We supply teaching equipment to schools, science centres and training colleges. Our customers ask for a white, child-sized humanoid robot on wheels that talks with a class, points, and hands things out.

1. It has a head that pans and tilts, and two five-axis arms with five-fingered hands.
2. Height is 1.1 to 1.45 m. Mass is at most 70 kg, so that two people can load it into a van.
3. It passes 800 mm doorways, turns on the spot in an aisle of that width, and moves sideways while it faces the class.
4. It travels at 0.6 m/s or more, crosses door sills up to 13 mm high and climbs 1:12 ramps. It must not drive down a stair.
5. It runs on 24 V, for 8 hours on a charge at a mean draw of 90 W, and recharges overnight.
6. Each hand holds 0.3 kg at full stretch. Reach from shoulder to fingertip is at least 450 mm.
7. Children will touch it. No joint of neck, shoulder or elbow may catch a finger. It needs an emergency stop and must suit an assessment to ISO 13482.
8. Stopped or switched off, it stays put on a 1:12 ramp, yet one person can free it and push it aside.
9. It has a touch screen of at least 10 inches for standing children, and USB-A and 3.5 mm audio sockets for the teacher.
10. Our technicians change the battery with hand tools while the robot stands.
11. It works indoors, in rooms up to 35 °C.
12. We expect to sell 100 a year. It is a middle-priced product: cost counts, but so does a clean finish.
13. The maker is a small robot builder with machining, sheet metal, welding, printing and assembly. Its regular suppliers cover moulding, casting, extrusion, gears, circuit boards, springs, rubber, coating and drives.

# The design

## What a classroom asks of the joints and wheels

I allow 2.2 kg for shoulder and upper arm, 0.6 for the forearm, 0.4 for the hand and 60 kg for the whole robot. These are estimates until parts are weighed.

- **Shoulder, arm level:** 9.81 × (2.2 × 0.10 + 0.6 × 0.255 + 0.4 × 0.41 + 0.3 × 0.41) = 6.5 N m.
- **Elbow, and twist with the elbow bent:** 9.81 × (0.6 × 0.08 + 0.4 × 0.235 + 0.3 × 0.235) = 2.1 N m.
- **Ramp:** 60 × 9.81 × 0.083 = 49 N. Pulling away at 1.2 m/s² adds 72 N.
- **Handling:** 200 N sideways at the shoulders, as when the robot is steadied in a van.

## Choices that fix the layout

| Question | Chosen | Alternative | Why it loses |
|---|---|---|---|
| Base | Three omni wheels at 120° | Two driven wheels and castors | Cannot move sideways while facing the class |
| Base | as above | Four mecanum wheels | A fourth drive, and a stiff frame needs suspension to load all four |
| Body | Steel skeleton with hung shells | Load-bearing shells | Opening one for service would take away support |
| Battery | Low, inside the feet | In the trunk | Centre of mass rises 8/60 × 572 = 76 mm |
| Arm drives | Two sizes of one servo | Small size throughout | 4 N m where the shoulder asks 6.5 |
| Shells | Printed | Injection moulded | Some sixty different tools for 100 or 200 parts a year each |

## Gliding sideways on three wheels

The wheels are 127 mm across and stand 245 mm from the centre. At 540°/s the rim runs at 0.60 m/s. The front wheels point 30° off the line of travel, so forward speed is 0.60 / 0.866 = 0.69 m/s.

Two wheels drive forward. With about 30 N of rolling drag, starting on the ramp takes 151 × 0.0635 / (2 × 0.866) = 5.5 N m each. That is above the 5 rated, but lasts only while the robot speeds up, and the peak is 10. Steady climbing takes 79 × 0.0635 / (2 × 0.866) = 2.9 N m. Spring-applied motor brakes hold 0.15 × 30 = 4.5 N m at the wheel. The worst wheel needs 2.1 with the robot across the ramp. A held button feeds the brakes alone, so that staff can push the robot.

Each axle runs in two 6002 bearings, side by side, with centres only 9 mm apart. A front wheel carries about 210 N, at times on its outer row of rollers, which puts 210 × 52 / 9 = 1,210 N on the outer one. A threefold shock makes that 3.6 kN, above its static rating of about 2.85 kN. Block and axle must be redrawn with the centres about 20 mm apart, for 3 × 210 × 63 / 20 = 2.0 kN, and then pass a drop test.

Sideways and backward speed is held to 0.25 m/s. The robot then stops in 0.25² / 2.4 = 26 mm, and a floor sensor leads the first wheel by 35 mm or more. The 9 mm between them give sensor and driver 0.036 s to react. Their delay must be measured, and the speed lowered if they need longer. Forward, another sensor watches the floor 0.9 m ahead.

Tipped forward, the robot turns about its front wheels and passes its balance point at an estimated 14°, or at 14 − 4.8 = 9.2° when it faces down a 1:12 ramp. Skids right under the base plate would meet the floor only at 11°. The front skids therefore sit on steel bars, 142.5 mm ahead of the wheels, and meet it at atan(15.2 / 142.5) = 6°. At the foot of a ramp they still clear it by 15.2 − 142.5 / 12 = 3 mm. With half the robot's weight on each, a bar sees 294 N × 60.5 mm / 151 mm³ = 118 MPa, half its yield strength. The bars end 37 mm ahead of the toes, so the controller counts its distance to people from there.

Both arms stretched forward with their loads shift the centre of mass by 2 × 6.5 / 589 = 0.022 m. At an estimated height of 420 mm that is 3°, all that the skids leave on a ramp. The controller therefore keeps the arms down while the inertial unit reports a slope.

## A skeleton that carries, shells that only cover

A 6.35 mm base plate and a 4.76 mm deck clamp three milled wheel blocks into a box. Two 38.1 × 3 mm square tubes rise from it to the pelvis plate. Folded cage sides and a milled shoulder beam carry arms and neck. Under the handling load the worst tube section, at its cable port, sees 100 N × 685 mm / 2,120 mm³ = 32 MPa.

## One servo layout, two sizes

A flat brushless motor and planetary head drive a 17:45 gear pair beside a hollow output shaft.

| Axis | Needs, N m | Rated, N m |
|---|---|---|
| Shoulder pitch and roll | 6.5 | 0.07 × 100 × 0.7 × 2.65 × 0.97 = 12.6 |
| Twist, elbow | 2.1 | 0.045 × 44 × 0.8 × 2.65 × 0.97 = 4.1 |
| Neck tilt | 3 kg × 9.81 × (0.1 × sin 22° + 0.012) = 1.5 | 4.1 |
| Wrist (bought) | under 0.5 | 1 |

Neck pan turns about the vertical and lifts nothing. Its spindle has its own two bearings in the shoulder beam.

The shoulder pitch shaft also carries the arm's overhang: 6.5 + 3.5 × 9.81 × 0.073 = 9.0 N m over 23.5 mm between bearings, or 380 N on the smaller one. At the 14 N m current limit the shaft key bears 14 / 0.0125 / (1.9 × 11) = 54 MPa. The arm links are 6.35 mm aluminium. At that limit the upper arm link's foot sees 27 N × 397 mm / 74 mm³ = 145 MPa, against a yield strength of about 240.

A lug on each output flange runs in a track cut in its mount. The track's ends are the hard stops, 2° beyond the working range, and the angle sensor is zeroed there.

## Fingers driven from the palm

Five micro servos lie in each palm. A wire link bends the outer segment along with the inner one, so one motor serves two joints. The price is force: about 0.25 / (0.079 + 0.049) = 2 N at the tip. A 0.3 kg object should therefore lie in the curled hand and not be pinched.

## Keeping children's fingers out

- **Neck:** a ball on the collar fills the head's throat at every angle.
- **Shoulder:** a ball-shaped guard shuts the cap's slot, whose ends lie 11° and 13° beyond the arm's stops.
- **Elbow:** a guard narrows the window to a 9 mm slot for the link, which a small finger can still enter. At full bend the cuff also comes within 1.5 mm of the elbow housing, and a finger in the crook can be caught. The forearm link must carry a shield that keeps the slot shut at every angle. The cuff must be cut back and the elbow stopped earlier, until a finger stays free in the crook; how far is to be worked out, and the arm will fold less.

## Materials and processes at a hundred a year

| Family | Material | Process | What it asks of the shape |
|---|---|---|---|
| Shells, trims, palms | Resin, most painted | Resin printing | 2 to 3 mm walls; bonded brass inserts for threads |
| Plates, trays, cage, strap | Mild steel S235 | Laser, some bent | Flat outlines, square bends, tapped holes |
| Leg tubes | Mild steel S235 | Sawn, drilled, welded to flanges | Stock section |
| Links and yokes | Aluminium 6061-T6 | Milled from angle | Two flat legs at a right angle |
| Servo cases, lids, beam, blocks | Aluminium 6061-T6 | Milled | Bearing seats bored from an open side |
| Shafts; gears | C45; 42CrMo4 | Turned; hobbed | Keys and flats for torque |
| Finger roots; tips | Acetal; ABS | Injection moulding | 1,000 of each a year pay for a tool; 1° draft |

Motors, bearings, wheels, battery, computers, screen and sensors are bought.

## Leads through the joints

One 3 mm bus lead runs through the 9 mm bores of each arm's servo shafts, in plugged lengths from board to board. Each length is tied on both sides of its joint, so that twist never reaches the plugs. Battery and charging leads run up the left leg tube, and the wheels' branch runs down the right. One stop contact drops the relays, and the other opens transistors behind them.

## Assembly and service

Servos, wheel units and hands are built on the bench. The base comes first: uprights, wheel units, deck and battery. Leg shells, tail, cage, trunk, head and arms follow. To change the battery, take off both toe shells (three screws each), the strap (four) and the stop (two), and slide the pack forward. The toe shells' sensors and the pack must be unplugged too.

## Check against the brief

| Target | Verdict |
|---|---|
| Axes, head, hands | Met |
| Height | Met: 1,288 mm |
| 70 kg | About 60 kg estimated; to be weighed |
| Doorway and aisle, 800 mm | Met: about 605 mm wide with arms at rest, 645 mm turning circle |
| 0.6 m/s | Met forward: 0.69 m/s. It also moves sideways while facing the class, at up to 0.25 m/s |
| 13 mm sill | Missed if square-edged. The skids clear it by 2 mm, but going forward the rear wheel crosses on rollers of 9.3 mm radius. Bevelled sills to be tested. Larger rollers need a larger wheel and a new base, so I ask the buyer: would 1:12 wedges, 13 × 12 = 156 mm long, do for square sills? |
| 1:12 ramp, driving and holding | Met: climbing 2.9 N m of 5 rated, starting 5.5 of 10 peak; holding 2.1 of 4.5 |
| Stairs | To be tested |
| 8 hours | Missed: a tenth of the charge is kept to free the brakes, so 648 Wh / 90 W = 7.2 hours. It needs a pack of 720 / 0.9 / 24 = 33.3 Ah or more, about 1 kg heavier, and room for it |
| Overnight charge | Met: 27 Ah / 5 A = 5.4 hours, or 6 with the larger pack |
| 0.3 kg at full stretch | Arm torque met; grip to be tested |
| 450 mm reach | Met: 509 mm |
| No caught fingers | Missed at the elbow, in the link's slot and in the crook; the rest to be tested |
| Emergency stop, ISO 13482 | Stop fitted; assessment to be done |
| Pushed by one person | About 30 N on the level and 30 + 49 = 79 N up a 1:12 ramp, estimated; to be tested |
| Screen and sockets | Met: 11.6 inch, three USB-A, two audio |
| Battery change | Hand tools suffice; reach to the plugs behind the pack to be tested |
| 35 °C rooms | To be tested |
| Middle price | Not costed |

Three more weak spots remain. The arms have no holding brakes, so without power they sink slowly. How fast and how hard one comes down on a child must be worked out before release; if it can hurt, the shoulder servos need brakes. Tipped sideways, the robot turns about the line from a front wheel to the rear one. It passes its balance point at an estimated atan(131 / 420) = 17.4°, or at 17.4 − 4.8 = 12.6° with that side down a 1:12 ramp. The rear skids reach 66 mm beyond the line and meet the floor only at atan(15 / 66) = 12.8°. They must stand about 25 mm further out, to meet it at atan(15 / 91) = 9.4°. The balance point is only estimated, so tipping tests must prove the front skids, on the level and facing down a 1:12 ramp, and the rear ones with either side down it.

The model that follows still has the present elbow, rear skids, battery and wheel bearings. I won't release it until all four are changed; the sill waits for the buyer's answer.

design.py (build123d, millimetres) builds the pieces and their assembly, and ends with product, the parts list, where each made piece names the folder of its shop programs. Its other words: bodies: what moves as one, the first standing still; joins: how the copies of a body hold; joints: a tree, each at 0 in the pose drawn; loops: pins that close a linkage; couples: gears, screws, belts and cables; rolls: how it runs on the floor; cables: drawn only; order: each copy with the way it comes from, and how far; show: about six seconds of the product at work; along: threaded on before the wire is fixed; yearly: how many are made in a year; spec: the ratings, loads, sizes and flows of such a product; drives: what moves each axis; tools: tool points with their payload. Part 1 of 5:

FILE: design.py
"""Wheeled service humanoid: three omni wheels, a steel skeleton, two five-axis arms with five fingers each, a pan and tilt head.

It faces +y, and its right hand is at +x.
"""

import math
from collections import defaultdict
from functools import cache
from typing import NamedTuple

from build123d import *


RIGHT, LEFT = 1, -1
SIDES = {RIGHT: "Right", LEFT: "Left"}
FAR = 700  # reach of cutting bodies

RANGES = {"pan": (-65, 65), "tilt": (-20, 20), "pitch": (-40, 150), "roll": (12, 108), "twist": (-80, 80),
          "elbow": (0, 100), "wrist": (-90, 90), "finger": (0, 80)}
LUG_AT = {"pan": 0, "tilt": 0, "pitch": 60, "roll": 60, "twist": 0, "elbow": 50}  # where a servo's stop lug points at its motor
OVERRUN = 2  # from the end of a range to the hard stop, at which the angle sensor is zeroed
HEAD_POSE = {"pan": 19, "tilt": 0}
ARM_POSE = {RIGHT: {"pitch": -29, "roll": 32, "twist": -26, "elbow": 68, "wrist": 0, "finger": 25},
            LEFT: {"pitch": 25, "roll": 99, "twist": 3, "elbow": 99, "wrist": 0, "finger": 65}}
SHOULDER_Z, SHOULDER_X, ROLL_X = 865, 128, 190
TWIST_AT, ELBOW_AT, WRIST_AT = 119, 175, 175  # twist and elbow from the roll axis, wrist from the elbow
TILT_Z = 1048

# Shells
WALL, LIMB_WALL = 3, 2.5
SEAM, BOND = 0.25, 0.1  # half the gap between two shells; a bond line
TRIM = 6  # height of the black seam strips
BAND_DEPTH = 11  # of the waist bands
# Every thread in a printed piece is a knurled brass insert, bonded with epoxy: outside diameter and length
INSERTS, INSERT_RUN_OUT, BOSS_D = {3: (4.5, 6), 4: (5.5, 8)}, 1.5, 10

# Skins, as rows of (station, x0, x1, y0, y1, fullness)
LEG = ((10, -22, 234, -166, 202, 3.1), (70, -24, 237, -170, 212, 3.1), (130, -24, 228, -164, 196, 3.0),
       (210, -24, 212, -152, 166, 2.9), (290, -22, 201, -142, 148, 2.8), (360, -20, 195, -135, 142, 2.7),
       (440, -18, 193, -122, 142, 2.6), (510, -16, 188, -110, 138, 2.5), (570, -12, 176, -94, 124, 2.4),
       (640, -8, 148, -66, 92, 2.3))
LEG_LEAN = 22  # the legs turn inward toward the front
TRUNK = ((470, -102, 102, -100, 104, 2.6), (520, -128, 128, -126, 138, 2.7), (580, -145, 145, -141, 156, 2.8),
         (650, -148, 148, -146, 158, 2.9), (740, -143, 143, -145, 152, 3.0), (830, -134, 134, -138, 134, 3.2),
         (900, -129, 129, -130, 108, 3.3), (950, -123, 123, -122, 84, 3.3), (1015, -108, 108, -108, 50, 3.2))
POD = ((-340, -44, 44, -14, 96, 2.5), (-326, -62, 62, -38, 130, 2.6), (-296, -74, 74, -65, 167, 2.8),
       (-250, -77, 77, -80, 192, 3), (-185, -73, 73, -90, 210, 3), (-125, -64, 64, -90, 210, 3))
FOREARM = ((-174, -39, 39, -35, 34, 2.3), (-140, -47, 47, -47, 42, 2.3), (-95, -56, 56, -61, 49, 2.3),
           (-50, -60, 60, -70, 53, 2.3), (-10, -59, 59, -72, 53, 2.3), (35, -54, 54, -67, 50, 2.3))
PALM = ((0, -37, 37, -30, 30, 2.4), (20, -44, 44, -26, 27, 2.9), (45, -49, 49, -22, 22, 3.6),
        (66, -49, 49, -19, 18, 4), (80, -48, 48, -14, 13, 4), (91, -46, 46, -8, 8, 4))
# Turned skins, as (radius, station)
HEAD = ((62, -63), (122, -22), (157, 45), (161, 105), (133, 178), (74, 225), (0, 240))
SHOULDER_CAP = ((73, 140.5), (75, 170), (73, 200), (66, 226), (50, 241), (26, 246), (0, 247))
WHEEL_CAP = ((75, 281), (65, 299), (37, 311), (0, 315))
EAR_DISC = ((46.7, 150), (38, 157), (0, 162))
FENDER = ((104, 150), (84, 220), (76, 275))

# Seams, as (y, z), and the outlines of inlays, as (x, z, corner radius)
SKIRT_Z, FOOT_SPLIT_Y, TRUNK_SPLIT_Y = 24, 15, -15
SHIN_SEAM = ((-220, 272), (-80, 263), (50, 254), (127, 230), (165, 211), (230, 170))
SHIN_CUSP = ((-10, 286), (14, 280), (38, 248), (66, 224), (96, 211), (130, 200))  # (x, z): the seam rises between the shins
KNEE_SEAM = ((-220, 345), (-70, 322), (0, 322), (67, 347), (140, 394), (230, 450))
WAIST_SEAM = ((-220, 643), (-120, 643), (-20, 643), (60, 657), (116, 688), (230, 770))
CROTCH_X, CROTCH_Z, HIP_ANGLE, HIP_TRIM = 30, 490, 48, 7
NECKLINE = Plane((0, 0, 954), x_dir=(1, 0, 0), z_dir=(0, 0.4, 1))
KNEE_PANEL = ((10, 412, 38), (100, 434, 140), (184, 388, 40), (184, 200, 80), (10, 200, 75))
KNEE_PANEL_TURN, KNEE_PANEL_CREASE = 6, 340
BACK_PANEL = ((-113, 899, 34), (113, 899, 34), (108, 972, 38), (-108, 972, 38))
BACK_RECESS = ((-84, 905, 22), (84, 905, 22), (82, 965, 28), (-82, 965, 28))
RECESS_Y = -88
NAPE_Z = 934  # the back is printed in two bonded lengths
NAPE_PORT_Z = 985
PORT_STRIP = ((-102, 641, 0), (-96, 627, 4), (96, 627, 4), (102, 641, 0))
TAIL_LIGHT = ((-116, 606, 2), (-116, 600, 2), (-52, 597, 3), (0, 549, 4), (52, 597, 3), (116, 600, 2), (116, 606, 2))
TAIL_LENS = ((-38, 592, 2), (0, 557, 3), (38, 592, 2))
SCAN_Z, SCAN_SLOT, SCAN_RIM, SCAN_DEPTH = 594, (220, 11), 1.5, 22
ARCH_HALF, ARCH_BAND, ARCH_Z, ARCH_SLIT = 43, 7, (60, 170), (18, 3, 1.4, 0, 148)
BELLY_PORT_Z = 607
BUTTON_Z, BUTTON_D = 855, 44
SPEAKER_X, SPEAKER_Y, SPEAKER_D = 56, -120, 50
GRILLE, GRILLE_PITCH, GRILLE_D = (24, 7), 7, 2.2
STOP_AT, RELEASE_AT, RELEASE_D, CHARGE_Z = (0, -107, 905), (56, RECESS_Y, 942), 16, 70
USB_AT, JACK_AT, JACK_D, PORT_Z = ((-72, -138.5), (-50, -143), (72, -138.5)), ((8, -146), (38, -144.5)), 8, 635
TOE_SONAR, BELLY_SONAR, SONAR = (107, 213, 72), (0, 153, 556), (48, 22, 14)
SIDE_SONAR, SIDE_SONAR_TURN, SIDE_SONAR_SLOPE = (194.5, 22, 349), 87, 17
TAIL_SONAR = Pos(0, -176, 221) * Rot(0, 0, 180) * Rot(15, 0, 0)
FLOOR_EYE, FLOOR_EYE_POD = Pos(0, 130, 508) * Rot(0, 0, 180) * Rot(120, 0, 0), (22, 44)  # it watches the floor 0.9 m ahead
SEAM_LINE = (1.2, 0.7)  # width and depth
HIP_DISC, HIP_DISC_D, POD_HOOD = (11, 518), 95, ((48, -262, 12), (40, -100, 0))
FAN, FAN_HOLES, FAN_Z, FAN_SEAT, FAN_SLOTS = (60, 60, 15), 50, 935, 6, (54, 4.5, 7, 7)  # slots: length, width, pitch, count
COLLAR = ((106, -100, 48), (106, 88, 72))
COLLAR_RIM, COLLAR_SLOPE, COLLAR_DISH, COLLAR_NOTCH = 3, 12, 9, (76, 1)  # notch: width, depth
TABLET, TABLET_TILT, TABLET_AT = (298, 194, 16), 30, (0, 180, 824)
TABLET_SEAT_Y, TABLET_SEAT_Z, TABLET_SCREWS = 156, 780, 75  # four screws on a square

# Head, from the tilt axis
HEAD_Y = 12
JAW = Plane((0, -8, -16), x_dir=(1, 0, 0), z_dir=(0, 0.27, 1))
BOWL_R, THROAT_R, THROAT_Z = 108, 57.5, -47.5  # through all of pan and tilt, head and bowl stay 12 mm or more off nape, collar and stalk
NECK_BALL_R, NECK_BALL_RIM = 70.5, -16  # the collar's ball keeps fingers out of the throat
KEY_PORT_D = 4.8  # the driver's way through the ball to the tilt servo's lower screws
EAR_Z, EAR_X, EAR_R, EAR_WELL_R, EAR_FLOOR_X, EAR_HOOK_Y = 98, 147, 61, 56, 138, 38
EAR_HOOK = (1.8, 16, 1.2)  # thickness, width, barb
EAR_SCREWS = [(y, EAR_Z + z) for y in (-18, 18) for z in (-20, 16)]
EYE_Z, EYE_ANGLE, EYE_AT, EYE_D = 80, 29, 146, 78
CAMERA, CAMERA_PORT = Plane((0, HEAD_Y + 86, 216.5), x_dir=(1, 0, 0), z_dir=(0, 1, 0)), (14, (0, 0.55, 0.83))  # it looks level through a round port
MICROPHONE = Plane((0, HEAD_Y + 24, 222), x_dir=(1, 0, 0), z_dir=(0, 0.14, 1))
MICROPHONE_PORTS, MICROPHONE_SCREWS = 35, [(-24, 0), (24, 0)]  # four ports on a square
EAR_SEAM_R, EYE_RING, SKULL_SLIT = 88, (66, EYE_D, 2.5), (44, 1.6, 86)
SKULL_SLOT_Z, SKULL_PORTS_Z, JAW_PORT = 112, 76, (-26, -1)
EAR_SLOTS = (9, 2, 7, 5)  # length, width, pitch, count
CROWN = ((-82, -200, 0), (82, -200, 0), (82, HEAD_Y + 104, 70), (-82, HEAD_Y + 104, 70))

# Arms
ARM_R, BALL_R, GUARD_R, ELBOW_WINDOW = 49, 52, 46, 34.5
CAP_SLOT = (-1, 123)  # its ends stay more than 12 mm clear of the arm at both stops
SHOULDER_BALL_R, SHOULDER_WALL, SHOULDER_GAP, HOOD_Y = 48.5, 2, 0.8, 40.5  # the guard inside the cap
SLEEVE_MOUTH = ((36, -34.5), (45.5, -53))  # (radius, z): the sleeve closes in on the guard
CAP_VENT_X, CAP_VENT_D, CAP_SEAM_X, SLEEVE_SEAM_Z = 184, 44, 178, -90
RING_R, RING_X = 76, (112, 139)
CUFF_PLANE, CUFF = Plane((0, 0, -38), x_dir=(1, 0, 0), z_dir=(0, 0.85, 1)), 7
LINK = 6.35  # wall of the aluminium angle of all links
FLANGE_OFFSET, FLANGE_STAND = 27, 7  # output face from a limb's middle, and from the servo's lid
FOREARM_LINK, LINK_HALF, UPPER_HALF, YOKE_RIM = 137, 15, 22, 2.5
CAP_SCREWS = [(145.5, -33.5), (145.5, 33.5)]  # (x, z)
SLEEVE_SCREWS = [(-16, -72), (16, -72)]  # (x, z)
ELBOW_SCREWS = [(-16, 43.5), (16, 43.5)]  # (y, z)
FOREARM_SCREWS, CUFF_SCREWS = (-90, -120), (-66, -76)
CUFF_TIE = Pos(-16, -6.5, -72)  # where the end of the bus is tied
FOREARM_LIP, LIP_PLAY, FOREARM_POST_D, BULKHEAD_X = (5, 2), 0.3, 13, 6  # lip: overlap, thickness
WRIST_D, WRIST_LENGTH = 40, 35

# Hands, from the wrist flange: z along the fingers, y out of the palm
KNUCKLE_Z, FINGER_X, THUMB_AT = 80, (-33, -11, 11, 33), (35, 28)
FINGER_D, ROOT_LENGTH, MIDDLE_LENGTH, TIP_LENGTH, TIP_BEND = 19, 30, 23, 26, 7
FINGER_WIDTH = 16
TONGUE, FORK, DRAFT = (-4, 1.8), 4.2, 1
PIN_D, PIN_SEAT, PIN_SLIDE, PIN_PLAY = 2, 1.95, 0.1, 0.2
KNUCKLE_PIN, FINGER_PIN, PUSH_OUT_D = 85, FINGER_WIDTH, 1.2
PIN_PLUG, PIN_PLUG_X = 5, 46.5  # length of the M3 set screw behind the knuckle pin, and the mouth of its insert
KNUCKLE_PIN_X = PIN_PLUG_X - INSERTS[3][1] - KNUCKLE_PIN
# The link's lever at the fingertip is 4.9 mm or more: 10 N on the tip puts 92 N in the wire and 820 MPa in its bends
WIRE_D, WIRE_BEND, WIRE_X, WIRE_TIP, WIRE_ARM = 1.6, 2.4, 2.7, 7.8, 6.5
ANCHOR_ANGLE, WIRE_ANGLE, BEND_ROOM = 40, 20, 0.5
BACK_STOP = 5  # a finger that is forced back slips its clutch, and just past this angle its root lies on the palm
FINGER_MODULE, FINGER_TEETH = 1, 17
MICRO_SERVO, MICRO_NOSE, MESH_SLIDE = (23.5, 8, 14.6), 5.5, 3
HAND_SPLIT_Y, HAND_BACK_Z, WRIST_WALL = -8, (6, 70), 5
HAND_PANEL, HAND_VENTS = (58, 48, 14, 0, 40), (12, 1.6, 4, 3)  # vents: length, width, pitch, count
HAND_SCREWS = [(-19, 36.5), (19, 36.5)]  # (x, z)

# Base
WHEEL_CENTRE_Y, WHEEL_ANGLES = -20, {"right": 30, "left": 150, "rear": 270}
WHEEL_D, WHEEL_WIDTH, WHEEL_AT, FENDER_LIFT = 127, 38, 245, 8
BLOCK_SPAN, BLOCK_HALF, BLOCK_HEIGHT, BLOCK_LIP = (176, 220), 38, 64, 4
BLOCK_BOLTS = [(x, r) for x in (-30, 30) for r in (184, 212)]
MOTOR_BOLTS = [(x, y) for x in (-22, 22) for y in (-22, 22)]
AXLE_COLLAR_D, AXLE_END_D, AXLE_END = 19, 12, 263
TANG, TANG_SLOT = (8, 12), (8.1, 13)
WHEEL_MOTOR_LENGTH, BRAKE_LENGTH = 122, 30
AXLE_KEY, AXLE_KEY_AT, AXLE_KEY_DEPTH = (4, 20), 235, 2.5
BASE_T, PLATE_T, SHEET_T, STRAP_T = 6.35, 4.76, 3.04, 1.9
BASE_TOP, DECK_Z = SKIRT_Z + BASE_T, SKIRT_Z + BASE_T + BLOCK_HEIGHT
DECK_TOP = DECK_Z + PLATE_T
BASE_OUTLINE = ((62, -240, 8), (62, -156, 8), (160, -150, 60), (222, -70, 80), (224, 28, 10), (136, 178, 12), (60, 190, 30), (20, 150, 20))
DECK_OUTLINE = ((40, -240, 6), (40, -110, 10), (48, -27, 6), (156, -27, 10), (210, 57, 6), (171, 124, 6), (110, 152, 10))
HEEL_SCREWS, POD_SCREWS = [(214, -30), (176, -114), (118, -144)], [(54, -180), (54, -228)]
TOE_POSTS, TOE_POST, TOE_SCREW_Z = [(64, 178, 90), (122, 170, 90), (214, 23, 0)], (12, 12, 18), 13  # x, y, and the way that each one faces
DRIVERS, DRIVER = [(155, -62), (-155, -62), (0, 95)], (56, 76, 24)
# Four floor sensors look down through the base plate, and one looks outward beyond each wheel: whichever way the robot
# runs, one of them is 35 mm or more ahead of the leading wheel. It stops within 30 mm from the 0.25 m/s allowed sideways and backward
STAIR_SENSORS, STAIR_D = [(58, 158), (198, -76)], 14
STAIR_AT, STAIR_Z, STAIR_TILT = 292, 34, 35
SKIDS, SKID_D, SKID_LIFT = [(146, -130)], 20, 15  # they pass a 13 mm sill
# The front skids sit on bars that reach out under the toe shells. They meet the floor at 6 degrees of forward tip, 3 short of the balance
# on a 1:12 ramp that leads down, and clear the foot of such a ramp by 3 mm
FRONT_SKID, FRONT_SKID_HEIGHT = (95, 238), 4
SKID_BAR, SKID_BAR_Z, SKID_BAR_SCREWS = (40, 140, 15, 0, 180), SKIRT_Z - PLATE_T, [(95, 121), (95, 171)]
BATTERY, BATTERY_Y = (275, 165, 98), 52  # with toe shells, strap and stop off, the pack slides out forward
STRAP_Y, STRAP_WIDTH, STRAP_FOOT, BATTERY_STOP = 40, 50, 24, (120, 16)
PAD = 3  # 4.5 mm foam, drawn as the strap squeezes it
CAP_STUDS = [(-40, -10), (40, -10), (0, 48)]
CONDUIT_D, CONDUIT_AT = 7, (0, 63, 220)  # keeps the lead of the floor sensor in the wheel cap off the wheel

# Skeleton
TUBE, TUBE_WALL, TUBE_CORNER, TUBE_X, TUBE_Y, LEG_FLANGE, LEG_BOLTS = 38.1, 3, 5, 75, -50, 78, 60
PELVIS_Z = 618
PELVIS_TOP = PELVIS_Z + PLATE_T
PELVIS_OUTLINE = ((60, -112, 20), (118, -92, 14), (126, 46, 20), (90, 104, 20), (40, 122, 20))
SEAT_SCREWS = [(-8, -103), (8, -103)]
POST_FLOOR = 5  # under the screws that hold leg shells, seat and waist band
LEG_SCREWS = {"heel": (236,), "knee": (285, 307), "thigh": (350, 385)}
PANEL_SCREWS = [(x, y, z) for x in (96, 126) for y, z in ((-143, 226), (-122, 400))]
CAGE_X, CAGE_Y, CAGE_FOOT_X = SHOULDER_X - FLANGE_STAND, (-89, 40), 36
BEAM_Z, BEAM_HALF, BEAM_SCREWS = (896, 921), 31, [(-23, 913), (23, 913)]
BEAM_RELIEF, BEAM_BULGE = 41, ((38, 31, 8), (26, 38, 8))
BACK_SCREWS, COLLAR_SCREW_X, PORT_SCREW_X = [(-45, 912), (45, 912)], 70, 24
RING_SCREWS = [(-22, -58), (22, -58)]
TRAY_Y, TRAY_Z, TRAY_FLANGE = {"front": 40, "rear": -78}, (655, 785), 26
TRAY_SCREW_IN, TRAY_SCREW_Z, TRAY_HOLE = 17, (675, 765), 3.8
CHEST_SCREWS = [(x, z) for x in (-80, 92) for z in (735, 772)]
BELLY_SCREWS, DRIVER_HOLE = [(-80, 663), (8, 637), (92, 663)], 9
COMPUTER, UNIT_HOLES, UNIT_Z = (140, 96, 34), (130, 70), 720
POWER_BOARD, STANDOFF, PCB = (150, 124), 7, 1.6
HEADER_PEG = (6.17, -3)  # the pegs of the wheels' Mega-Fit header, from its middle
HAND_BOARD, HAND_BOARD_SCREWS, HAND_BOARD_STAND = (72, 20, 2.4), [(-10, 0), (10, 0)], 3
SCANNER_Y, SCANNER_D, SCANNER_SCREW_X = 84, 62, 22
CABLE_HOLE, SCANNER_CABLE_AT, CLIP_FOOT = 28, (0, 15), 2
WAIST_CLIP_Y, CHARGE_CLIPS_Y, DRIVER_CLIP_Y = -78, (-160, -78), 30
WAIST_CLIPS = {"minus": (-90, 5), "plus": (-75, 5), "charge": (-60, 6), "wheels": (89, 8)}  # x and diameter of each cable
TAIL_GUIDE_D, TAIL_GUIDE_Y, TAIL_GUIDE_Z = 14, (-280, -250), 142  # keeps the leads in the tail off the rear wheel
BEND = 3  # least radius of a cable, in diameters
SPINDLE_D, SPINDLE_LIFT, SNAP_RING = 38.5, 0.5, (33.9, 38.5, 1.5)  # snap ring SW 35
DRIVE_BUSH, DRIVE_SLOT = (3.2, 6, 4), (30, 6.06, 7.5)

# Servo modules, from the output face, with the motor toward +y
BEARINGS = {"MR148": (8, 14, 3.5), "6801": (12, 21, 5), "6802": (15, 24, 5), "6803": (17, 26, 5), "6805": (25, 37, 7),
            "6807": (35, 47, 7), "6002": (15, 32, 9)}  # outer rings are pressed in; shafts are h6 and slide in by hand
PINION_TEETH, WHEEL_TEETH, BACKLASH = 17, 45, 0.06
PILOT_HEIGHT, CABLE_BORE, TAIL_D, MAGNET_D, MAGNET_HEIGHT = 2.5, 9, 11, 15, 5  # the bus plugs pass the bore
HUB_STAND, SPIGOT, SHOULDER, LEAD_IN, BORE_CHAMFER = 0.5, 2, 1.2, 0.3, 0.5
BEARING_GRIP, PINION_PLAY, PILOT_PLAY, END_FLOAT = 0.02, 0.08, 0.04, 0.1
LIP, CASE_FLOOR, SINK, PAD_WIDTH, DOWEL = 1.5, 3.5, 2, 41, (3, 8)
LUG_RISE, LUG_ANGLE, LUG_HEIGHT, LUG_CORNER = 2, 16, 4.5, 1.6
BOARD_STAND, BOARD_SCREWS, BOARD_REST = 2.5, [(-17.5, 7.5), (17.5, 7.5)], (0, -18)  # the rest lies behind the bus sockets
HEAT_PAD, HEAT_PAD_AT = (8, 13), (16, -2.5)  # between board and case, under the bridge and beside the regulator
NOSE_HALF, NOSE_Y, NOSE_SCREW_Z, NOSE_THREAD = 2.5, BOARD_REST[1] - 2.5, 6, 4.8  # the case's nose under that rest; heights from the board's seat
HOLDER_WIDTH, HOLDER_WAIST, HOLDER_Y, HOLDER_SPAN, HOLDER_FLOOR = 10, 8, -25.5, (-18, 9.3), 4
LEAD_D, TIE, TIE_Z = 3, (2.5, 1), -15  # the bus is a sleeved bundle of loose cores; width and thickness of a cable tie
LEAD_SLOT = (12, 79)  # in the upper arm's link, for the bus and the twist servo's lead holder
BOARD_OUTLINE = ((12, -25, 1), (12, -12, 1), (26, -12, 1), (26, 27, 1), (17, 27, 1), (17, 13, 1))


class Motor(NamedTuple):
    """A flat brushless motor on its planetary gearhead."""
    rating: str
    gearhead: tuple  # diameter, length
    can: tuple  # diameter, length
    boss: float
    shaft: float
    bolt_circle: float
    screw: tuple  # standard, size

    @property
    def holes(self):
        return [polar(self.bolt_circle / 2, 45 + 90 * k) for k in range(4)]


class Levels(NamedTuple):
    """Down a servo's axis."""
    front: float  # outer side of the front bearing
    joint: float  # between lid and case
    floor: float  # of the gear chamber
    back: float  # the motor's face
    rear: float  # inner side of the rear bearing
    pad: float  # end of that bearing's housing
    board: float


class Servo(NamedTuple):
    name: str
    module: float
    face: float  # width of the teeth
    bearing: str
    rear_bearing: str
    pinion_bearing: str
    spread: float  # from the chamber floor to the rear bearing
    half: float  # half the width of the case
    nose: float  # from the output axis to the motor end of the case
    screw: int
    screw_length: int
    screw_sink: float
    mounts: tuple
    lid_screw: tuple
    dowel: tuple
    flange_d: float
    flange_t: float
    pilot_d: float
    bolt_circle: float
    bolts: int
    key: tuple  # DIN 6885-3, the low form for hollow shafts: width, height, depth in the shaft
    key_angles: tuple
    clip: tuple  # DIN 471: groove diameter, thickness, width, height of the lugs
    clip_room: float  # takes the circlip while it is spread
    motor: Motor
    reach: float  # from the face that its yoke stands on to its axis
    torque: tuple  # N m at the flange: rated, and at the current limit

    @property
    def centres(self):
        return self.module * (PINION_TEETH + WHEEL_TEETH) / 2

    @property
    def chamber_d(self):
        return self.module * (WHEEL_TEETH + 2) + 1.4

    @property
    def hub(self):
        return self.face + 2 * HUB_STAND

    @property
    def spigot_d(self):
        return self.flange_d + 4

    @property
    def lug_r(self):
        return self.spigot_d / 2 + LUG_RISE

    @property
    def levels(self):
        front = -self.flange_t - LIP
        joint = front - BEARINGS[self.bearing][2]
        floor = joint - self.hub
        rear = floor - self.spread
        pad = rear - BEARINGS[self.rear_bearing][2] - LIP
        return Levels(front, joint, floor, floor - CASE_FLOOR, rear, pad, pad - BOARD_STAND)

    @property
    def flange_holes(self):
        return [polar(self.bolt_circle / 2, 360 * k / self.bolts + (45 if self.bolts == 4 else 0)) for k in range(self.bolts)]

    @property
    def motor_holes(self):
        return [(x, y + self.centres) for x, y in self.motor.holes]


# Rated torque = motor x gearhead x its efficiency x 45 / 17 x 0.97: 0.07 x 100 x 0.7 gives 12.6 N m, and 0.045 x 44 x 0.8 gives 4.1.
# At the current limit the large key bears 54 MPa, and the two medium ones, counted as 1.5, bear 69 MPa
LARGE = Servo("Large", module=1, face=10, bearing="6805", rear_bearing="6803", pinion_bearing="6801", spread=6.5, half=26, nose=50,
              screw=4, screw_length=25, screw_sink=3, mounts=((-20, -20), (20, -20), (-21, 45), (21, 45)), lid_screw=(21.5, 19), dowel=(21.5, 32),
              flange_d=40, flange_t=6, pilot_d=20, bolt_circle=32, bolts=6, key=(8, 5, 3.1), key_angles=(0,), clip=(23.9, 1.2, 3, 4.4), clip_room=35,
              motor=Motor("24 V 30 W, 70 mN m, 100:1", (32, 43), (43, 21), boss=19, shaft=8, bolt_circle=26, screw=("ISO7380", 3)),
              reach=ROLL_X - SHOULDER_X, torque=(12, 14))
MEDIUM = Servo("Medium", module=0.8, face=6, bearing="6802", rear_bearing="6801", pinion_bearing="MR148", spread=4, half=21, nose=37,
               screw=3, screw_length=20, screw_sink=0, mounts=((-16, -16), (16, -16), (-17, 33), (17, 33)), lid_screw=(17, 17), dowel=(17, 25),
               flange_d=28, flange_t=4.5, pilot_d=12, bolt_circle=22, bolts=4, key=(5, 3, 1.9), key_angles=(0, 180), clip=(14.3, 1, 2.2, 3.6), clip_room=23.5,
               motor=Motor("24 V 15 W, 45 mN m, 44:1", (22, 32), (32, 16), boss=12, shaft=6, bolt_circle=18, screw=("ISO4762", 2)),
               reach=ELBOW_AT - TWIST_AT, torque=(4, 6))

# Screws: head diameter, head height and key size; clearance holes. They get medium thread locker
HEADS = {"ISO4762": {2: (3.8, 2, 1.5), 3: (5.5, 3, 2.5), 4: (7, 4, 3), 5: (8.5, 5, 4), 6: (10, 6, 5)},
         "ISO7380": {3: (5.7, 1.65, 2), 4: (7.6, 2.2, 2.5), 5: (9.5, 2.75, 3)}}
CLEAR = {2: 2.4, 3: 3.4, 4: 4.5, 5: 5.5, 6: 6.6}
TAP_RUN_OUT = {2: 1, 3: 2.5, 4: 2.5, 5: 2.5}  # of the core hole beyond a blind thread


# ---------------------------------------------------------------- sketches and bodies that the pieces share

def polar(r, angle):
    return r * math.cos(math.radians(angle)), r * math.sin(math.radians(angle))


def both(*points):
    """Each point and its mirror image in x."""
    return [(side * p[0], *p[1:]) for p in points for side in (-1, 1)]


def grid(width, height, u=0, v=0):
    return [(u + i * width / 2, v + k * height / 2) for i in (-1, 1) for k in (-1, 1)]


def rounded(corners):
    """A face through corners (u, v, radius)."""
    face = Face(Wire.make_polygon([c[:2] for c in corners]))
    for u, v, radius in corners:
        if radius:
            face = face.fillet_2d(radius, [face.vertices().sort_by_distance((u, v, 0))[0]])
    return face if face.normal_at().Z > 0 else -face


def symmetric(half):
    return rounded([*half, *((-u, v, r) for u, v, r in reversed(half))])


def oblong(width, height, radius, u=0, v=0):
    return Pos(u, v) * symmetric(((width / 2, -height / 2, radius), (width / 2, height / 2, radius)))


def fan(start, end):
    """A sector in a limb's side view; angles count from straight down."""
    return rounded([(0, 0, 0), *((*polar(150, start - 90 + (end - start) * k / 4), 0) for k in range(5))])


def sector(r, start, end):
    with BuildSketch() as piece:
        with BuildLine():
            rim = CenterArc((0, 0), r, start, end - start)
            Polyline(rim @ 1, (0, 0), rim @ 0)
        make_face()
    return piece.face()


def along_x(face, x0, x1):
    return Solid.extrude(Plane.YZ.offset(x0) * face, (x1 - x0, 0, 0))


def along_y(face, y0, y1):
    return Solid.extrude(Plane.XZ.offset(-y0) * face, (0, y1 - y0, 0))


def along_z(face, z0, z1):
    return Solid.extrude(Plane.XY.offset(z0) * face, (0, 0, z1 - z0))


def grown(face, by=BOND):
    return Face(face.outer_wire().offset_2d(by, Kind.INTERSECTION))


def block(x0=-FAR, x1=FAR, y0=-FAR, y1=FAR, z0=-FAR, z1=2 * FAR):
    return Solid.make_box(x1 - x0, y1 - y0, z1 - z0, Plane((x0, y0, z0)))


def rod(d, at, way, length=FAR / 2):
    return Solid.make_cylinder(d / 2, length, Plane(at, z_dir=way))


def turned(*profile):
    """A body of revolution about z through (radius, z)."""
    return Solid.revolve(Face(Wire.make_polygon([(r, 0, z) for r, z in profile])), 360, Axis.Z)


def ring(inside, outside, z0, z1):
    return turned((inside / 2, z0), (outside / 2, z0), (outside / 2, z1), (inside / 2, z1))


def ball(r):
    return Solid.make_sphere(r).rotate(Axis.Y, 50).rotate(Axis.Z, 25)


def seat_bore(d):
    """N7, and M7 for a miniature bearing."""
    return d - (BEARING_GRIP if d > 18 else BEARING_GRIP / 2)


def seat(d, mouth, bottom):
    """The seat of a bearing along z, with a lead-in at its mouth."""
    r, inward = seat_bore(d) / 2, math.copysign(LEAD_IN, bottom - mouth)
    return turned((0, mouth), (r + LEAD_IN, mouth), (r, mouth + inward), (r, bottom), (0, bottom))


def eased(d, z0, z1):
    """A bore along z with a lead-in at both ends."""
    r, c = d / 2, LEAD_IN
    return turned((0, z0), (r + c, z0), (r, z0 + c), (r, z1 - c), (r + c, z1), (0, z1))


def well(size, at, way, floor=3):
    """The way of a screw and its driver, from the face that it draws against out through the skin."""
    hole, head = CLEAR[size] / 2, {2: 2.1, 3: 3.1, 4: 4}[size]
    return Plane(at, z_dir=way) * turned((0, -0.1), (hole, -0.1), (hole, floor), (head, floor), (head, 200), (0, 200))


def insert_hole(size, at, way, run_out=INSERT_RUN_OUT):
    outside, length = INSERTS[size]
    return rod(outside + BOND, at, way, length + run_out)


X, Y, Z = Vector(1, 0, 0), Vector(0, 1, 0), Vector(0, 0, 1)


@cache
def skin(rows, inset=0, lean=0, closes=180):
    """A smooth body along z through superelliptic sections, set in by inset; its surface closes at that angle."""
    sections = []
    for k, row in enumerate(rows):
        before, after = rows[max(k - 1, 0)], rows[min(k + 1, len(rows) - 1)]
        x0, x1, y0, y1 = (row[i] - (-1) ** i * inset * math.hypot(1, (after[i] - before[i]) / (after[0] - before[0])) for i in (1, 2, 3, 4))
        z, fullness, points = row[0] + inset * ((k == 0) - (k == len(rows) - 1)), row[5], []
        for step in range(24):
            c, s = polar(1, closes + 15 * (step + 0.5))
            u, v = (w * (abs(c) ** fullness + abs(s) ** fullness) ** (-1 / fullness) for w in (c, s))
            points.append(Vector((x0 + x1 + u * (x1 - x0)) / 2 - lean * v * (0.7 - 0.3 * u), (y0 + y1 + v * (y1 - y0)) / 2, z))
        sections.append(Wire([Edge.make_spline(points, periodic=True, parameters=list(range(25)))]))
    return Solid.make_loft(sections)


@cache
def dome(profile, inset=0):
    """A smooth body of revolution about z; a profile that ends on the axis closes there without a point."""
    closed = profile[-1][0] == 0
    points = [Vector(r, 0, z) for r, z in profile] + [Vector(-r, 0, z) for r, z in profile[-2::-1] if closed]
    whole = Edge.make_spline(points)
    line = Edge.make_spline([whole @ (k / 16) + (whole % (k / 16)).cross(Y) * inset for k in range(17)])
    line = line.trim(0, 0.5) if closed else line
    first, last = line @ 0, line @ 1
    back = [*([] if closed else [last]), Z * last.Z, Z * (first.Z - inset), *([first - Z * inset] if inset else []), first]
    outline = Wire([line, *Wire.make_polygon(back, close=False).edges()])
    return Solid.revolve(Face(outline), 360, Axis.Z).rotate(Axis.Z, 180)


def under(curve, lift=0):
    """The face below a seam line."""
    points = [Vector(u, v + lift) for u, v in curve]
    foot = Wire.make_polygon([points[-1], (points[-1].X, 0), (points[0].X, 0), points[0]], close=False)
    return Face(Wire([Edge.make_spline(points), *foot.edges()]))


@cache
def below(seam, lift):
    body = along_x(under(seam, lift), -FAR, FAR)
    return body + along_y(under(SHIN_CUSP, 1.3 * lift), 60, 220) if seam is SHIN_SEAM else body


def hips(inset):
    """The V that the pelvis makes between the thighs."""
    x, z = CROTCH_X - inset * math.tan(math.radians(HIP_ANGLE / 2)), CROTCH_Z + inset
    out, up = polar(400, HIP_ANGLE)
    return along_y(symmetric(((x, z, 0), (x + out, z + up, 0), (x + out, 2 * FAR, 0))), -FAR, FAR)


def gear(module, teeth, backlash=BACKLASH):
    """Involute teeth of 20 degrees, the first on +x."""
    pitch = module * teeth / 2
    base, root, tip = pitch * math.cos(math.radians(20)), pitch - 1.25 * module, pitch + module

    def involute(r):
        angle = math.acos(min(base / r, 1))
        return math.tan(angle) - angle

    def flank(r, k, side):
        half = (math.pi * module / 2 - backlash) / (2 * pitch) + involute(pitch) - involute(r)
        return polar(r, 360 * k / teeth + side * math.degrees(half))

    start, edges = max(base, root), []
    for k in range(teeth):
        for side in (-1, 1):
            edges.append(Edge.make_three_point_arc(*(flank(r, k, side) for r in (start, pitch, tip))))
            if start > root:
                edges.append(Edge.make_line(flank(root, k, side), flank(start, k, side)))
        edges += [Edge.make_line(flank(tip, k, -1), flank(tip, k, 1)), Edge.make_line(flank(root, k, 1), flank(root, k + 1, -1))]
    face = Face(Wire(edges))
    return face if face.normal_at().Z > 0 else -face


def folded(path, thickness):
    """The section of a sheet that lies left of a path of square bends, each with an inside radius of one thickness."""
    points = [Vector(p) for p in path]
    lefts = [Z.cross((b - a).normalized()) for a, b in zip(points, points[1:])]
    near, far = [], []
    for k, p in enumerate(points):
        before, after = lefts[max(k - 1, 0)], lefts[min(k, len(lefts) - 1)]
        turn = round(before.cross(after).Z)
        q = p + (before + after if turn else before) * thickness
        near.append((p.X, p.Y, {0: 0, 1: 2, -1: 1}[turn] * thickness))
        far.append((q.X, q.Y, {0: 0, 1: 1, -1: 2}[turn] * thickness))
    return rounded(near + far[::-1])


def cut(*bodies):
    """Takes bodies away from the part being built."""
    add(list(bodies), mode=Mode.SUBTRACT, clean=False)


def keep(body):
    """Keeps what the part being built shares with body."""
    add(body, mode=Mode.INTERSECT, clean=False)


def other_hand(part):
    with BuildPart() as twin:
        add(part)
        mirror(about=Plane.YZ, mode=Mode.REPLACE)
    return twin.part


# ---------------------------------------------------------------- servo modules

def case_outline(s):
    return oblong(2 * s.half, s.half + s.nose, 5, 0, (s.nose - s.half) / 2)


def pinion_chamber(s):
    side = round(0.7 * s.motor.bolt_circle) + 7
    return oblong(side, side, 3.5, 0, s.centres)


def motor_shaft(s, z0, z1, play=0):
    """A round shaft with one flat."""
    d = s.motor.shaft
    return rod(d + play, (0, 0, z0), Z, z1 - z0) - block(x0=3 * d / 8 + play / 2)


def head_room(standard, size):
    return HEADS[standard][size][0] + 0.4


def make_servo_case(s):
    _, joint, floor, back, _, pad, board = s.levels
    outside = BEARINGS[s.rear_bearing][1]
    half = outside / 2 + 1.75
    housing = symmetric(((NOSE_HALF, NOSE_Y, 1.5), (NOSE_HALF - NOSE_Y - half, -half, 8), (PAD_WIDTH / 2, -half, 3), (PAD_WIDTH / 2, half, 3)))
    with BuildPart() as case:
        extrude(Pos(0, 0, back) * case_outline(s), joint - back)
        extrude(Pos(0, 0, pad) * housing, back - pad)
        add([rod(4, (*BOARD_REST, pad), -Z, BOARD_STAND), *(rod(5, (x, y, pad), -Z, BOARD_STAND) for x, y in BOARD_SCREWS)])
        cut(rod(s.chamber_d, (0, 0, floor), Z), rod(s.clip_room, (0, 0, floor - SINK), Z))
        cut(along_z(pinion_chamber(s), floor, joint))
        cut(seat(outside, floor - SINK, pad + LIP), rod(outside - 3, (0, 0, pad), Z), rod(s.motor.boss + PILOT_PLAY, (0, s.centres, floor), -Z))
        cut(*(rod(CLEAR[s.motor.screw[1]], (x, y, floor), -Z) + rod(head_room(*s.motor.screw), (x, y, floor), -Z, SINK) for x, y in s.motor_holes))
        cut(*(rod(CLEAR[s.screw], (x, y, 0), -Z) for x, y in s.mounts), *(rod(CLEAR[3], (x, y, 0), -Z) for x, y in both(s.lid_screw)))
        if s.screw_sink:
            cut(*(rod(head_room("ISO4762", s.screw), (x, y, back), Z, s.screw_sink) for x, y in s.mounts))
        cut(*(rod(DOWEL[0] - BEARING_GRIP, (x, y, 0), -Z) for x, y in both(s.dowel)))
        cut(*(rod(2, (x, y, board), Z, 5.5) + rod(1.6, (x, y, board), Z, 7) for x, y in BOARD_SCREWS))
        cut(tapped(2, (0, NOSE_Y, board + NOSE_SCREW_Z), Y, NOSE_THREAD))
    return case.part


def make_lead_holder():
    """Sits on the case's nose and stands behind the bus sockets. Both leads are tied to its waist, so that no twist reaches their crimps."""
    (top, foot), half, back = HOLDER_SPAN, HOLDER_WIDTH / 2, HOLDER_Y - WALL
    with BuildPart() as holder:
        add([block(-half, half, back, HOLDER_Y, top, foot), block(-half, half, back, NOSE_Y + 1.5, BOARD_STAND + 0.5, foot)])
        fillet(holder.edges().filter_by(Axis.X).sort_by_distance((0, HOLDER_Y, BOARD_STAND))[0], 2)
        cut(along_z(symmetric(((NOSE_HALF + BOND, NOSE_Y, 0), (NOSE_HALF + BOND - NOSE_Y, 0, 0))), 0, foot))
        cut(*(Rot(0, angle, 0) * block(x0=HOLDER_WAIST / 2) & block(z0=TIE_Z - 1.5, z1=TIE_Z + 1.5) for angle in (0, 180)))
        cut(well(2, (0, NOSE_Y, NOSE_SCREW_Z), -Y, HOLDER_FLOOR))
    return holder.part


def make_cable_tie():
    """Drawn tight round a post and the leads that lie on its face, y = 0."""
    (width, thickness), half = TIE, HOLDER_WAIST / 2
    loop = symmetric(((half, -WALL, 0), (half, LEAD_D, LEAD_D / 2)))
    with BuildPart() as tie:
        with BuildSketch():
            add(loop)
            offset(amount=thickness)
            add(loop, mode=Mode.SUBTRACT)
        extrude(amount=width / 2, both=True)
        add(block(half + thickness, half + 4.5, -0.5, 4, -width / 2, width / 2))
    return tie.part


def make_servo_lid(s):
    """Carries the front bearing and the pinion's outer bearing; its spigot centres the servo in its mount."""
    front, joint, *_ = s.levels
    outside, (_, small, width) = BEARINGS[s.bearing][1], BEARINGS[s.pinion_bearing]
    r, top = (s.spigot_d - PILOT_PLAY) / 2, SPIGOT - FLANGE_STAND
    with BuildPart() as lid:
        extrude(Pos(0, 0, joint) * case_outline(s), -FLANGE_STAND - joint)
        add(turned((0, joint), (r, joint), (r, top - LEAD_IN), (r - LEAD_IN, top), (0, top)))
        cut(seat(outside, joint, front), rod(outside - 3, (0, 0, front), Z), rod(s.flange_d + 1, (0, 0, -s.flange_t - 0.5), Z))
        cut(Pos(0, s.centres) * seat(small, joint, joint + width), rod(small - 3, (0, s.centres, joint), Z))
        cut(*(rod(CLEAR[s.screw], (x, y, 0), -Z) for x, y in s.mounts), *(rod(3, (x, y, 0), -Z) for x, y in both(s.lid_screw)))
        cut(*(rod(DOWEL[0] + BEARING_GRIP, (x, y, 0), -Z) for x, y in both(s.dowel)))
    return lid.part


def shaft_profile(s):
    """(radius, z) from the tail to the pilot."""
    front, _, floor, _, rear, _, board = s.levels
    r, journal, groove, c = BEARINGS[s.bearing][0] / 2, BEARINGS[s.rear_bearing][0] / 2, s.clip[0] / 2, LEAD_IN
    end, behind_clip, pilot = board - MAGNET_HEIGHT - 0.5, floor - s.clip[1] - 0.1, s.pilot_d / 2 - 0.01
    return [(TAIL_D / 2 - c, end), (TAIL_D / 2, end + c), (TAIL_D / 2, board), (journal - c, board), (journal, board + c),
            (journal, rear + END_FLOAT), (journal + SHOULDER, rear + END_FLOAT), (r, behind_clip - 1.8),
            (r, behind_clip), (groove, behind_clip), (groove, floor), (r, floor), (r, front), (r + SHOULDER, front),
            (r + SHOULDER, -s.flange_t), (s.flange_d / 2, -s.flange_t), (s.flange_d / 2, 0), (pilot, 0),
            (pilot, PILOT_HEIGHT - c), (pilot - c, PILOT_HEIGHT)]


def flange_outline(s):
    """The flange with its stop lug on +x."""
    with BuildSketch() as outline:
        Circle(s.flange_d / 2)
        add(sector(s.lug_r, -LUG_ANGLE / 2, LUG_ANGLE / 2))
        fillet(outline.vertices().filter_by_position(Axis.X, 0, s.flange_d / 2), LUG_CORNER)
    return outline.face()


def stop_track(s, axis, play=0):
    """The opening in a servo's mount: round for the spigot, and wider where the lug runs. Its two ends are the joint's hard stops."""
    (low, high), past = (90 + end - LUG_AT[axis] for end in RANGES[axis]), LUG_ANGLE / 2 + OVERRUN
    with BuildSketch() as track:
        add(sector(s.lug_r + LUG_CORNER, low - past, high + past))
        fillet(track.vertices().sort_by_distance((0, 0, 0))[-2:], LUG_CORNER)
        Circle((s.spigot_d + play) / 2)
    return track.face()


def key_body(width, length, x0, x1, z):
    """A round-ended key, or its seat, on the +x side of a shaft."""
    with BuildSketch() as outline:
        SlotOverall(length, width, rotation=90)
    return along_x(Pos(0, z) * outline.face(), x0, x1)


def key_bed(s):
    return BEARINGS[s.bearing][0] / 2 - s.key[2]


def make_servo_key(s):
    """Square-ended, so that it bears along the whole hub; bearing and circlip keep it in its seat."""
    width, height, _ = s.key
    with BuildPart() as key:
        add(block(key_bed(s), key_bed(s) + height, -width / 2, width / 2, s.levels.floor, s.levels.joint))
    return key.part


def make_servo_shaft(s):
    profile = shaft_profile(s)
    bore, end, top = CABLE_BORE / 2, profile[0][1], profile[-1][1]
    key_seat = key_body(s.key[0], s.hub + s.key[0], key_bed(s), s.flange_d / 2, s.levels.floor + s.hub / 2)
    with BuildPart() as shaft:
        add(turned(*profile, (bore + BORE_CHAMFER, top), (bore, top - BORE_CHAMFER), (bore, end + BORE_CHAMFER), (bore + BORE_CHAMFER, end)))
        extrude((flange_outline(s) - Face(Wire.make_circle(s.bolt_circle / 2))).face(), LUG_HEIGHT, dir=-Z)
        cut(*(Rot(0, 0, angle) * key_seat for angle in s.key_angles), *(rod(s.screw, (x, y, 0), -Z, s.flange_t) for x, y in s.flange_holes))
    return shaft.part


def keyway_top(s):
    return key_bed(s) + s.key[1] + 0.15


def rim_profile(s, teeth):
    """(radius, z) over the tips, upward. The ends of the teeth are bevelled, so that they find their mesh as the case is shut."""
    tip, low, high = s.module * (teeth + 2) / 2, s.levels.floor + HUB_STAND, s.levels.joint - HUB_STAND
    return [(tip - 0.7, low), (tip, low + 0.5), (tip, high - 0.5), (tip - 0.7, high)]


def wheel_profile(s):
    hub, rim = BEARINGS[s.bearing][0] / 2 + SHOULDER, rim_profile(s, WHEEL_TEETH)
    return [(hub, s.levels.floor), (hub, rim[0][1]), *rim, (hub, rim[-1][1]), (hub, s.levels.joint)]


def pinion_profile(s):
    """The teeth, then the journal that runs in the lid's bearing."""
    (bore, _, width), rim, joint = BEARINGS[s.pinion_bearing], rim_profile(s, PINION_TEETH), s.levels.joint
    r, shoulder = bore / 2, joint - END_FLOAT
    return [*rim, (r + 0.8, rim[-1][1]), (r + 0.8, shoulder), (r, shoulder), (r, joint + width - LEAD_IN), (r - LEAD_IN, joint + width)]


def add_gear(s, profile, teeth):
    low, high = profile[0][1], profile[-1][1]
    add(turned((0, low), *profile, (0, high)))
    keep(along_z(gear(s.module, teeth), low - 1, high + 1))


def make_servo_wheel(s):
    with BuildPart() as wheel:
        add_gear(s, wheel_profile(s), WHEEL_TEETH)
        cut(eased(BEARINGS[s.bearing][0] + 0.02, s.levels.floor, s.levels.joint))
        cut(*(Rot(0, 0, angle) * block(0, keyway_top(s), -s.key[0] / 2, s.key[0] / 2) for angle in s.key_angles))
    return wheel.part


def make_servo_pinion(s):
    profile = pinion_profile(s)
    low, mouth = profile[0][1], s.motor.shaft / 2 + BORE_CHAMFER
    with BuildPart() as pinion:
        add_gear(s, profile, PINION_TEETH)
        cut(motor_shaft(s, low, 0, PINION_PLAY), turned((0, low), (mouth, low), (0, low + mouth)))
    return pinion.part


def make_gearmotor(s):
    m, back = s.motor, s.levels.back
    (head_d, head_length), (can_d, can_length) = m.gearhead, m.can
    stator = back - head_length
    with BuildPart() as motor:
        add([rod(m.boss, (0, 0, back), Z, CASE_FLOOR - 0.5), rod(head_d, (0, 0, back), -Z, head_length), rod(can_d, (0, 0, stator), -Z, can_length)])
        chamfer(motor.edges().sort_by(Axis.Z)[0], 1.5)
        cut(rod(m.shaft + 0.06, (0, 0, back - 10), Z), ring(can_d - 0.8, can_d + 1, stator - 5, stator - 4))
        cut(*(rod(m.screw[1], (x, y, back), -Z, 6) for x, y in m.holes))
    return motor.part


def make_gearmotor_shaft(s):
    _, joint, floor, back, *_ = s.levels
    with BuildPart() as shaft:
        add([motor_shaft(s, floor, joint), rod(s.motor.shaft, (0, 0, back - 9.9), Z, 9.9 + CASE_FLOOR + HUB_STAND)])
    return shaft.part


def make_circlip(s):
    """DIN 471, with its lugs."""
    (groove, thickness, width, lug), r = s.clip, s.clip[0] / 2
    with BuildPart() as circlip:
        with BuildSketch(Plane.XY.offset(s.levels.floor - thickness)):
            Circle(r + width)
            add(sector(r + lug, 152, 208))
            Circle(r, mode=Mode.SUBTRACT)
            add(sector(groove, 175, 185), mode=Mode.SUBTRACT)
            with Locations(*(polar(r + lug / 2, angle) for angle in (164, 196))):
                Circle(0.85, mode=Mode.SUBTRACT)
        extrude(amount=thickness)
    return circlip.part

def make_bearing_ring(number, outer):
    bore, outside, width = BEARINGS[number]
    race = bore + 0.32 * (outside - bore)
    with BuildPart() as bearing:
        if outer:
            add(ring(race + 0.1, outside, 0, width) - ring(bore, race + 2.1, width / 3, 2 * width / 3))
        else:
            add([ring(bore, race, 0, width), ring(bore, race + 2, width / 3 + 0.02, 2 * width / 3 - 0.02)])
    return bearing.part


def make_ring(inside, outside, height):
    with BuildPart() as part:
        add(ring(inside, outside, 0, height))
    return part.part


def make_insert(size):
    r, length = INSERTS[size][0] / 2, INSERTS[size][1]
    with BuildPart() as insert:
        add(turned((size / 2, 0), (size / 2, -length), (r - LEAD_IN, -length), (r, LEAD_IN - length), (r, 0)))
    return insert.part


def make_servo_board():
    with BuildPart() as board:
        with BuildSketch():
            add(symmetric(BOARD_OUTLINE))
            Circle(MAGNET_D / 2 + 0.5, mode=Mode.SUBTRACT)
            with Locations(*BOARD_SCREWS):
                Circle(1.1, mode=Mode.SUBTRACT)
        extrude(amount=PCB)
    return board.part


# ---------------------------------------------------------------- arm and neck links

def flange_holes(s):
    """Pilot and screw holes that suit a servo's output flange, from its face outward."""
    return [rod(s.pilot_d, (0, 0, 0), Z, LINK), *(rod(CLEAR[s.screw], (x, y, 0), Z, LINK) for x, y in s.flange_holes)]


def mount_holes(s, axis):
    """Opening and tapped holes of the plate that a servo's lid lies on."""
    return [along_z(stop_track(s, axis), -FLANGE_STAND, LINK - FLANGE_STAND), *(rod(s.screw, (x, y, -FLANGE_STAND), Z, LINK) for x, y in s.mounts)]


def yoke_servo(s):
    """Where a servo sits on its yoke: across it, with the motor toward the yoke's base."""
    return Plane((0, -FLANGE_OFFSET, s.reach), x_dir=-X, z_dir=-Y).location


LINK_HUB = Plane((0, -FLANGE_OFFSET, 0), x_dir=X, z_dir=-Y).location
ELBOW_HUB = LINK_HUB * Rot(0, 0, LUG_AT["elbow"])
HAND_BAY = Plane((0, -FLANGE_OFFSET, sum(FOREARM_SCREWS) / 2), x_dir=-X, z_dir=Y).location
TWIST_SERVO = Plane((0, 0, -TWIST_AT), x_dir=-X, z_dir=-Z).location


def yoke_leg(s):
    half, top, corner = s.half + YOKE_RIM, s.reach + s.half, s.screw + 4
    ears = ((38, 0, 0), (38, 22, 4), (half, 30, 8)) if s is LARGE else ((half, 0, 0),)
    return *ears, (half, top, corner)


def make_yoke(s, axis):
    inner, leg = FLANGE_STAND - FLANGE_OFFSET, yoke_leg(s)
    ears = {"roll": [(z, x - SHOULDER_X) for x, z in CAP_SCREWS], "elbow": [(y, s.reach - z) for y, z in ELBOW_SCREWS], "tilt": []}[axis]
    with BuildPart() as yoke:
        extrude(symmetric(((leg[0][0], inner - LINK, 0), (leg[0][0], s.flange_d / 2 + 2, 12))), LINK)
        add(along_y(symmetric(leg), inner - LINK, inner))
        cut(*flange_holes(s), *(yoke_servo(s) * hole for hole in mount_holes(s, axis)), *(rod(CLEAR[3], (x, inner, z), -Y) for x, z in ears))
    return yoke.part


def link_blank(s, hub, half, length, foot, slot=(8, 36)):
    """An angle that hangs on a servo's flange, with a slot for the cable."""
    outer = -FLANGE_OFFSET - LINK
    with BuildPart() as link:
        add(along_y(symmetric(((half, -length, 0), (half, half, half - 1))), outer, -FLANGE_OFFSET))
        add(along_z(symmetric(((half, outer, 0), *foot)), -length, LINK - length))
        cut(*(hub * hole for hole in flange_holes(s)), along_y(oblong(*slot, 3.9, 0, -22 - slot[1] / 2), outer, -FLANGE_OFFSET))
    return link.part


def make_upper_arm_link():
    foot = ((UPPER_HALF, -20, 8), (25, -12, 8), (25, 12, 8), (UPPER_HALF, MEDIUM.nose, 6))
    with BuildPart() as link:
        add(link_blank(LARGE, LINK_HUB, UPPER_HALF, TWIST_AT - FLANGE_STAND + LINK, foot, LEAD_SLOT))
        cut(*(TWIST_SERVO * hole for hole in mount_holes(MEDIUM, "twist")), *(rod(CLEAR[3], (x, 0, z), -Y) for x, z in SLEEVE_SCREWS))
    return link.part


def make_end_link(foot_hole, hub=LINK_HUB):
    """The forearm's link has plain holes in its foot, the head's tapped ones."""
    with BuildPart() as link:
        add(link_blank(MEDIUM, hub, LINK_HALF, FOREARM_LINK, [(LINK_HALF, LINK_HALF, 9)]))
        cut(rod(MEDIUM.pilot_d, (0, 0, -FOREARM_LINK), Z, LINK), *(rod(foot_hole, (x, y, -FOREARM_LINK), Z, LINK) for x, y in MEDIUM.flange_holes))
    return link.part


def make_forearm_link():
    with BuildPart() as link:
        add(make_end_link(CLEAR[3], ELBOW_HUB))
        cut(*(rod(CLEAR[3], (0, 0, z), -Y) for z in FOREARM_SCREWS), *(rod(3, (0, 0, z), -Y) for z in CUFF_SCREWS))
        cut(*(HAND_BAY * rod(3, (x, y, 0), -Z) for x, y in HAND_BOARD_SCREWS))
    return link.part


SPINDLE_FOOT = BEAM_Z[0] + FLANGE_STAND
SPINDLE_LENGTH = TILT_Z - MEDIUM.reach - SPINDLE_FOOT
DRIVE_PINS = MEDIUM.flange_holes[::2]
SPINDLE_SEAT = (BEAM_Z[1] - SPINDLE_FOOT - 2 * BEARINGS["6807"][2], BEAM_Z[1] - SPINDLE_FOOT)


def spindle_profile():
    journal, shoulder, pilot, top = BEARINGS["6807"][0] / 2, SPINDLE_SEAT[1], MEDIUM.pilot_d / 2 - 0.01, SPINDLE_LENGTH
    return [(journal - LEAD_IN, SPINDLE_LIFT), (journal, SPINDLE_LIFT + LEAD_IN), (journal, shoulder), (SPINDLE_D / 2, shoulder), (SPINDLE_D / 2, top),
            (pilot, top), (pilot, top + PILOT_HEIGHT - LEAD_IN), (pilot - LEAD_IN, top + PILOT_HEIGHT)]


def drive_slot():
    with BuildSketch() as slot:
        SlotOverall(*DRIVE_SLOT[:2], rotation=45)
    return slot.face()


def make_neck_spindle():
    """It stands in its own two bearings, clear of the servo's flange and pilot; two bushes on the flange drive its slot."""
    with BuildPart() as spindle:
        add(turned((0, SPINDLE_LIFT), *spindle_profile(), (0, SPINDLE_LENGTH + PILOT_HEIGHT)))
        cut(ring(SNAP_RING[0], SPINDLE_D, SPINDLE_SEAT[0] - SNAP_RING[2] - 0.1, SPINDLE_SEAT[0]))
        cut(rod(CABLE_BORE, (0, 0, 0), Z), rod(MEDIUM.pilot_d + 1, (0, 0, 0), Z, PILOT_HEIGHT + SPINDLE_LIFT))
        cut(along_z(drive_slot(), 0, DRIVE_SLOT[2]))
        cut(*(rod(3, (x, y, SPINDLE_LENGTH), -Z, 8) + rod(2.5, (x, y, SPINDLE_LENGTH), -Z, 10) for x, y in MEDIUM.flange_holes))
    return spindle.part
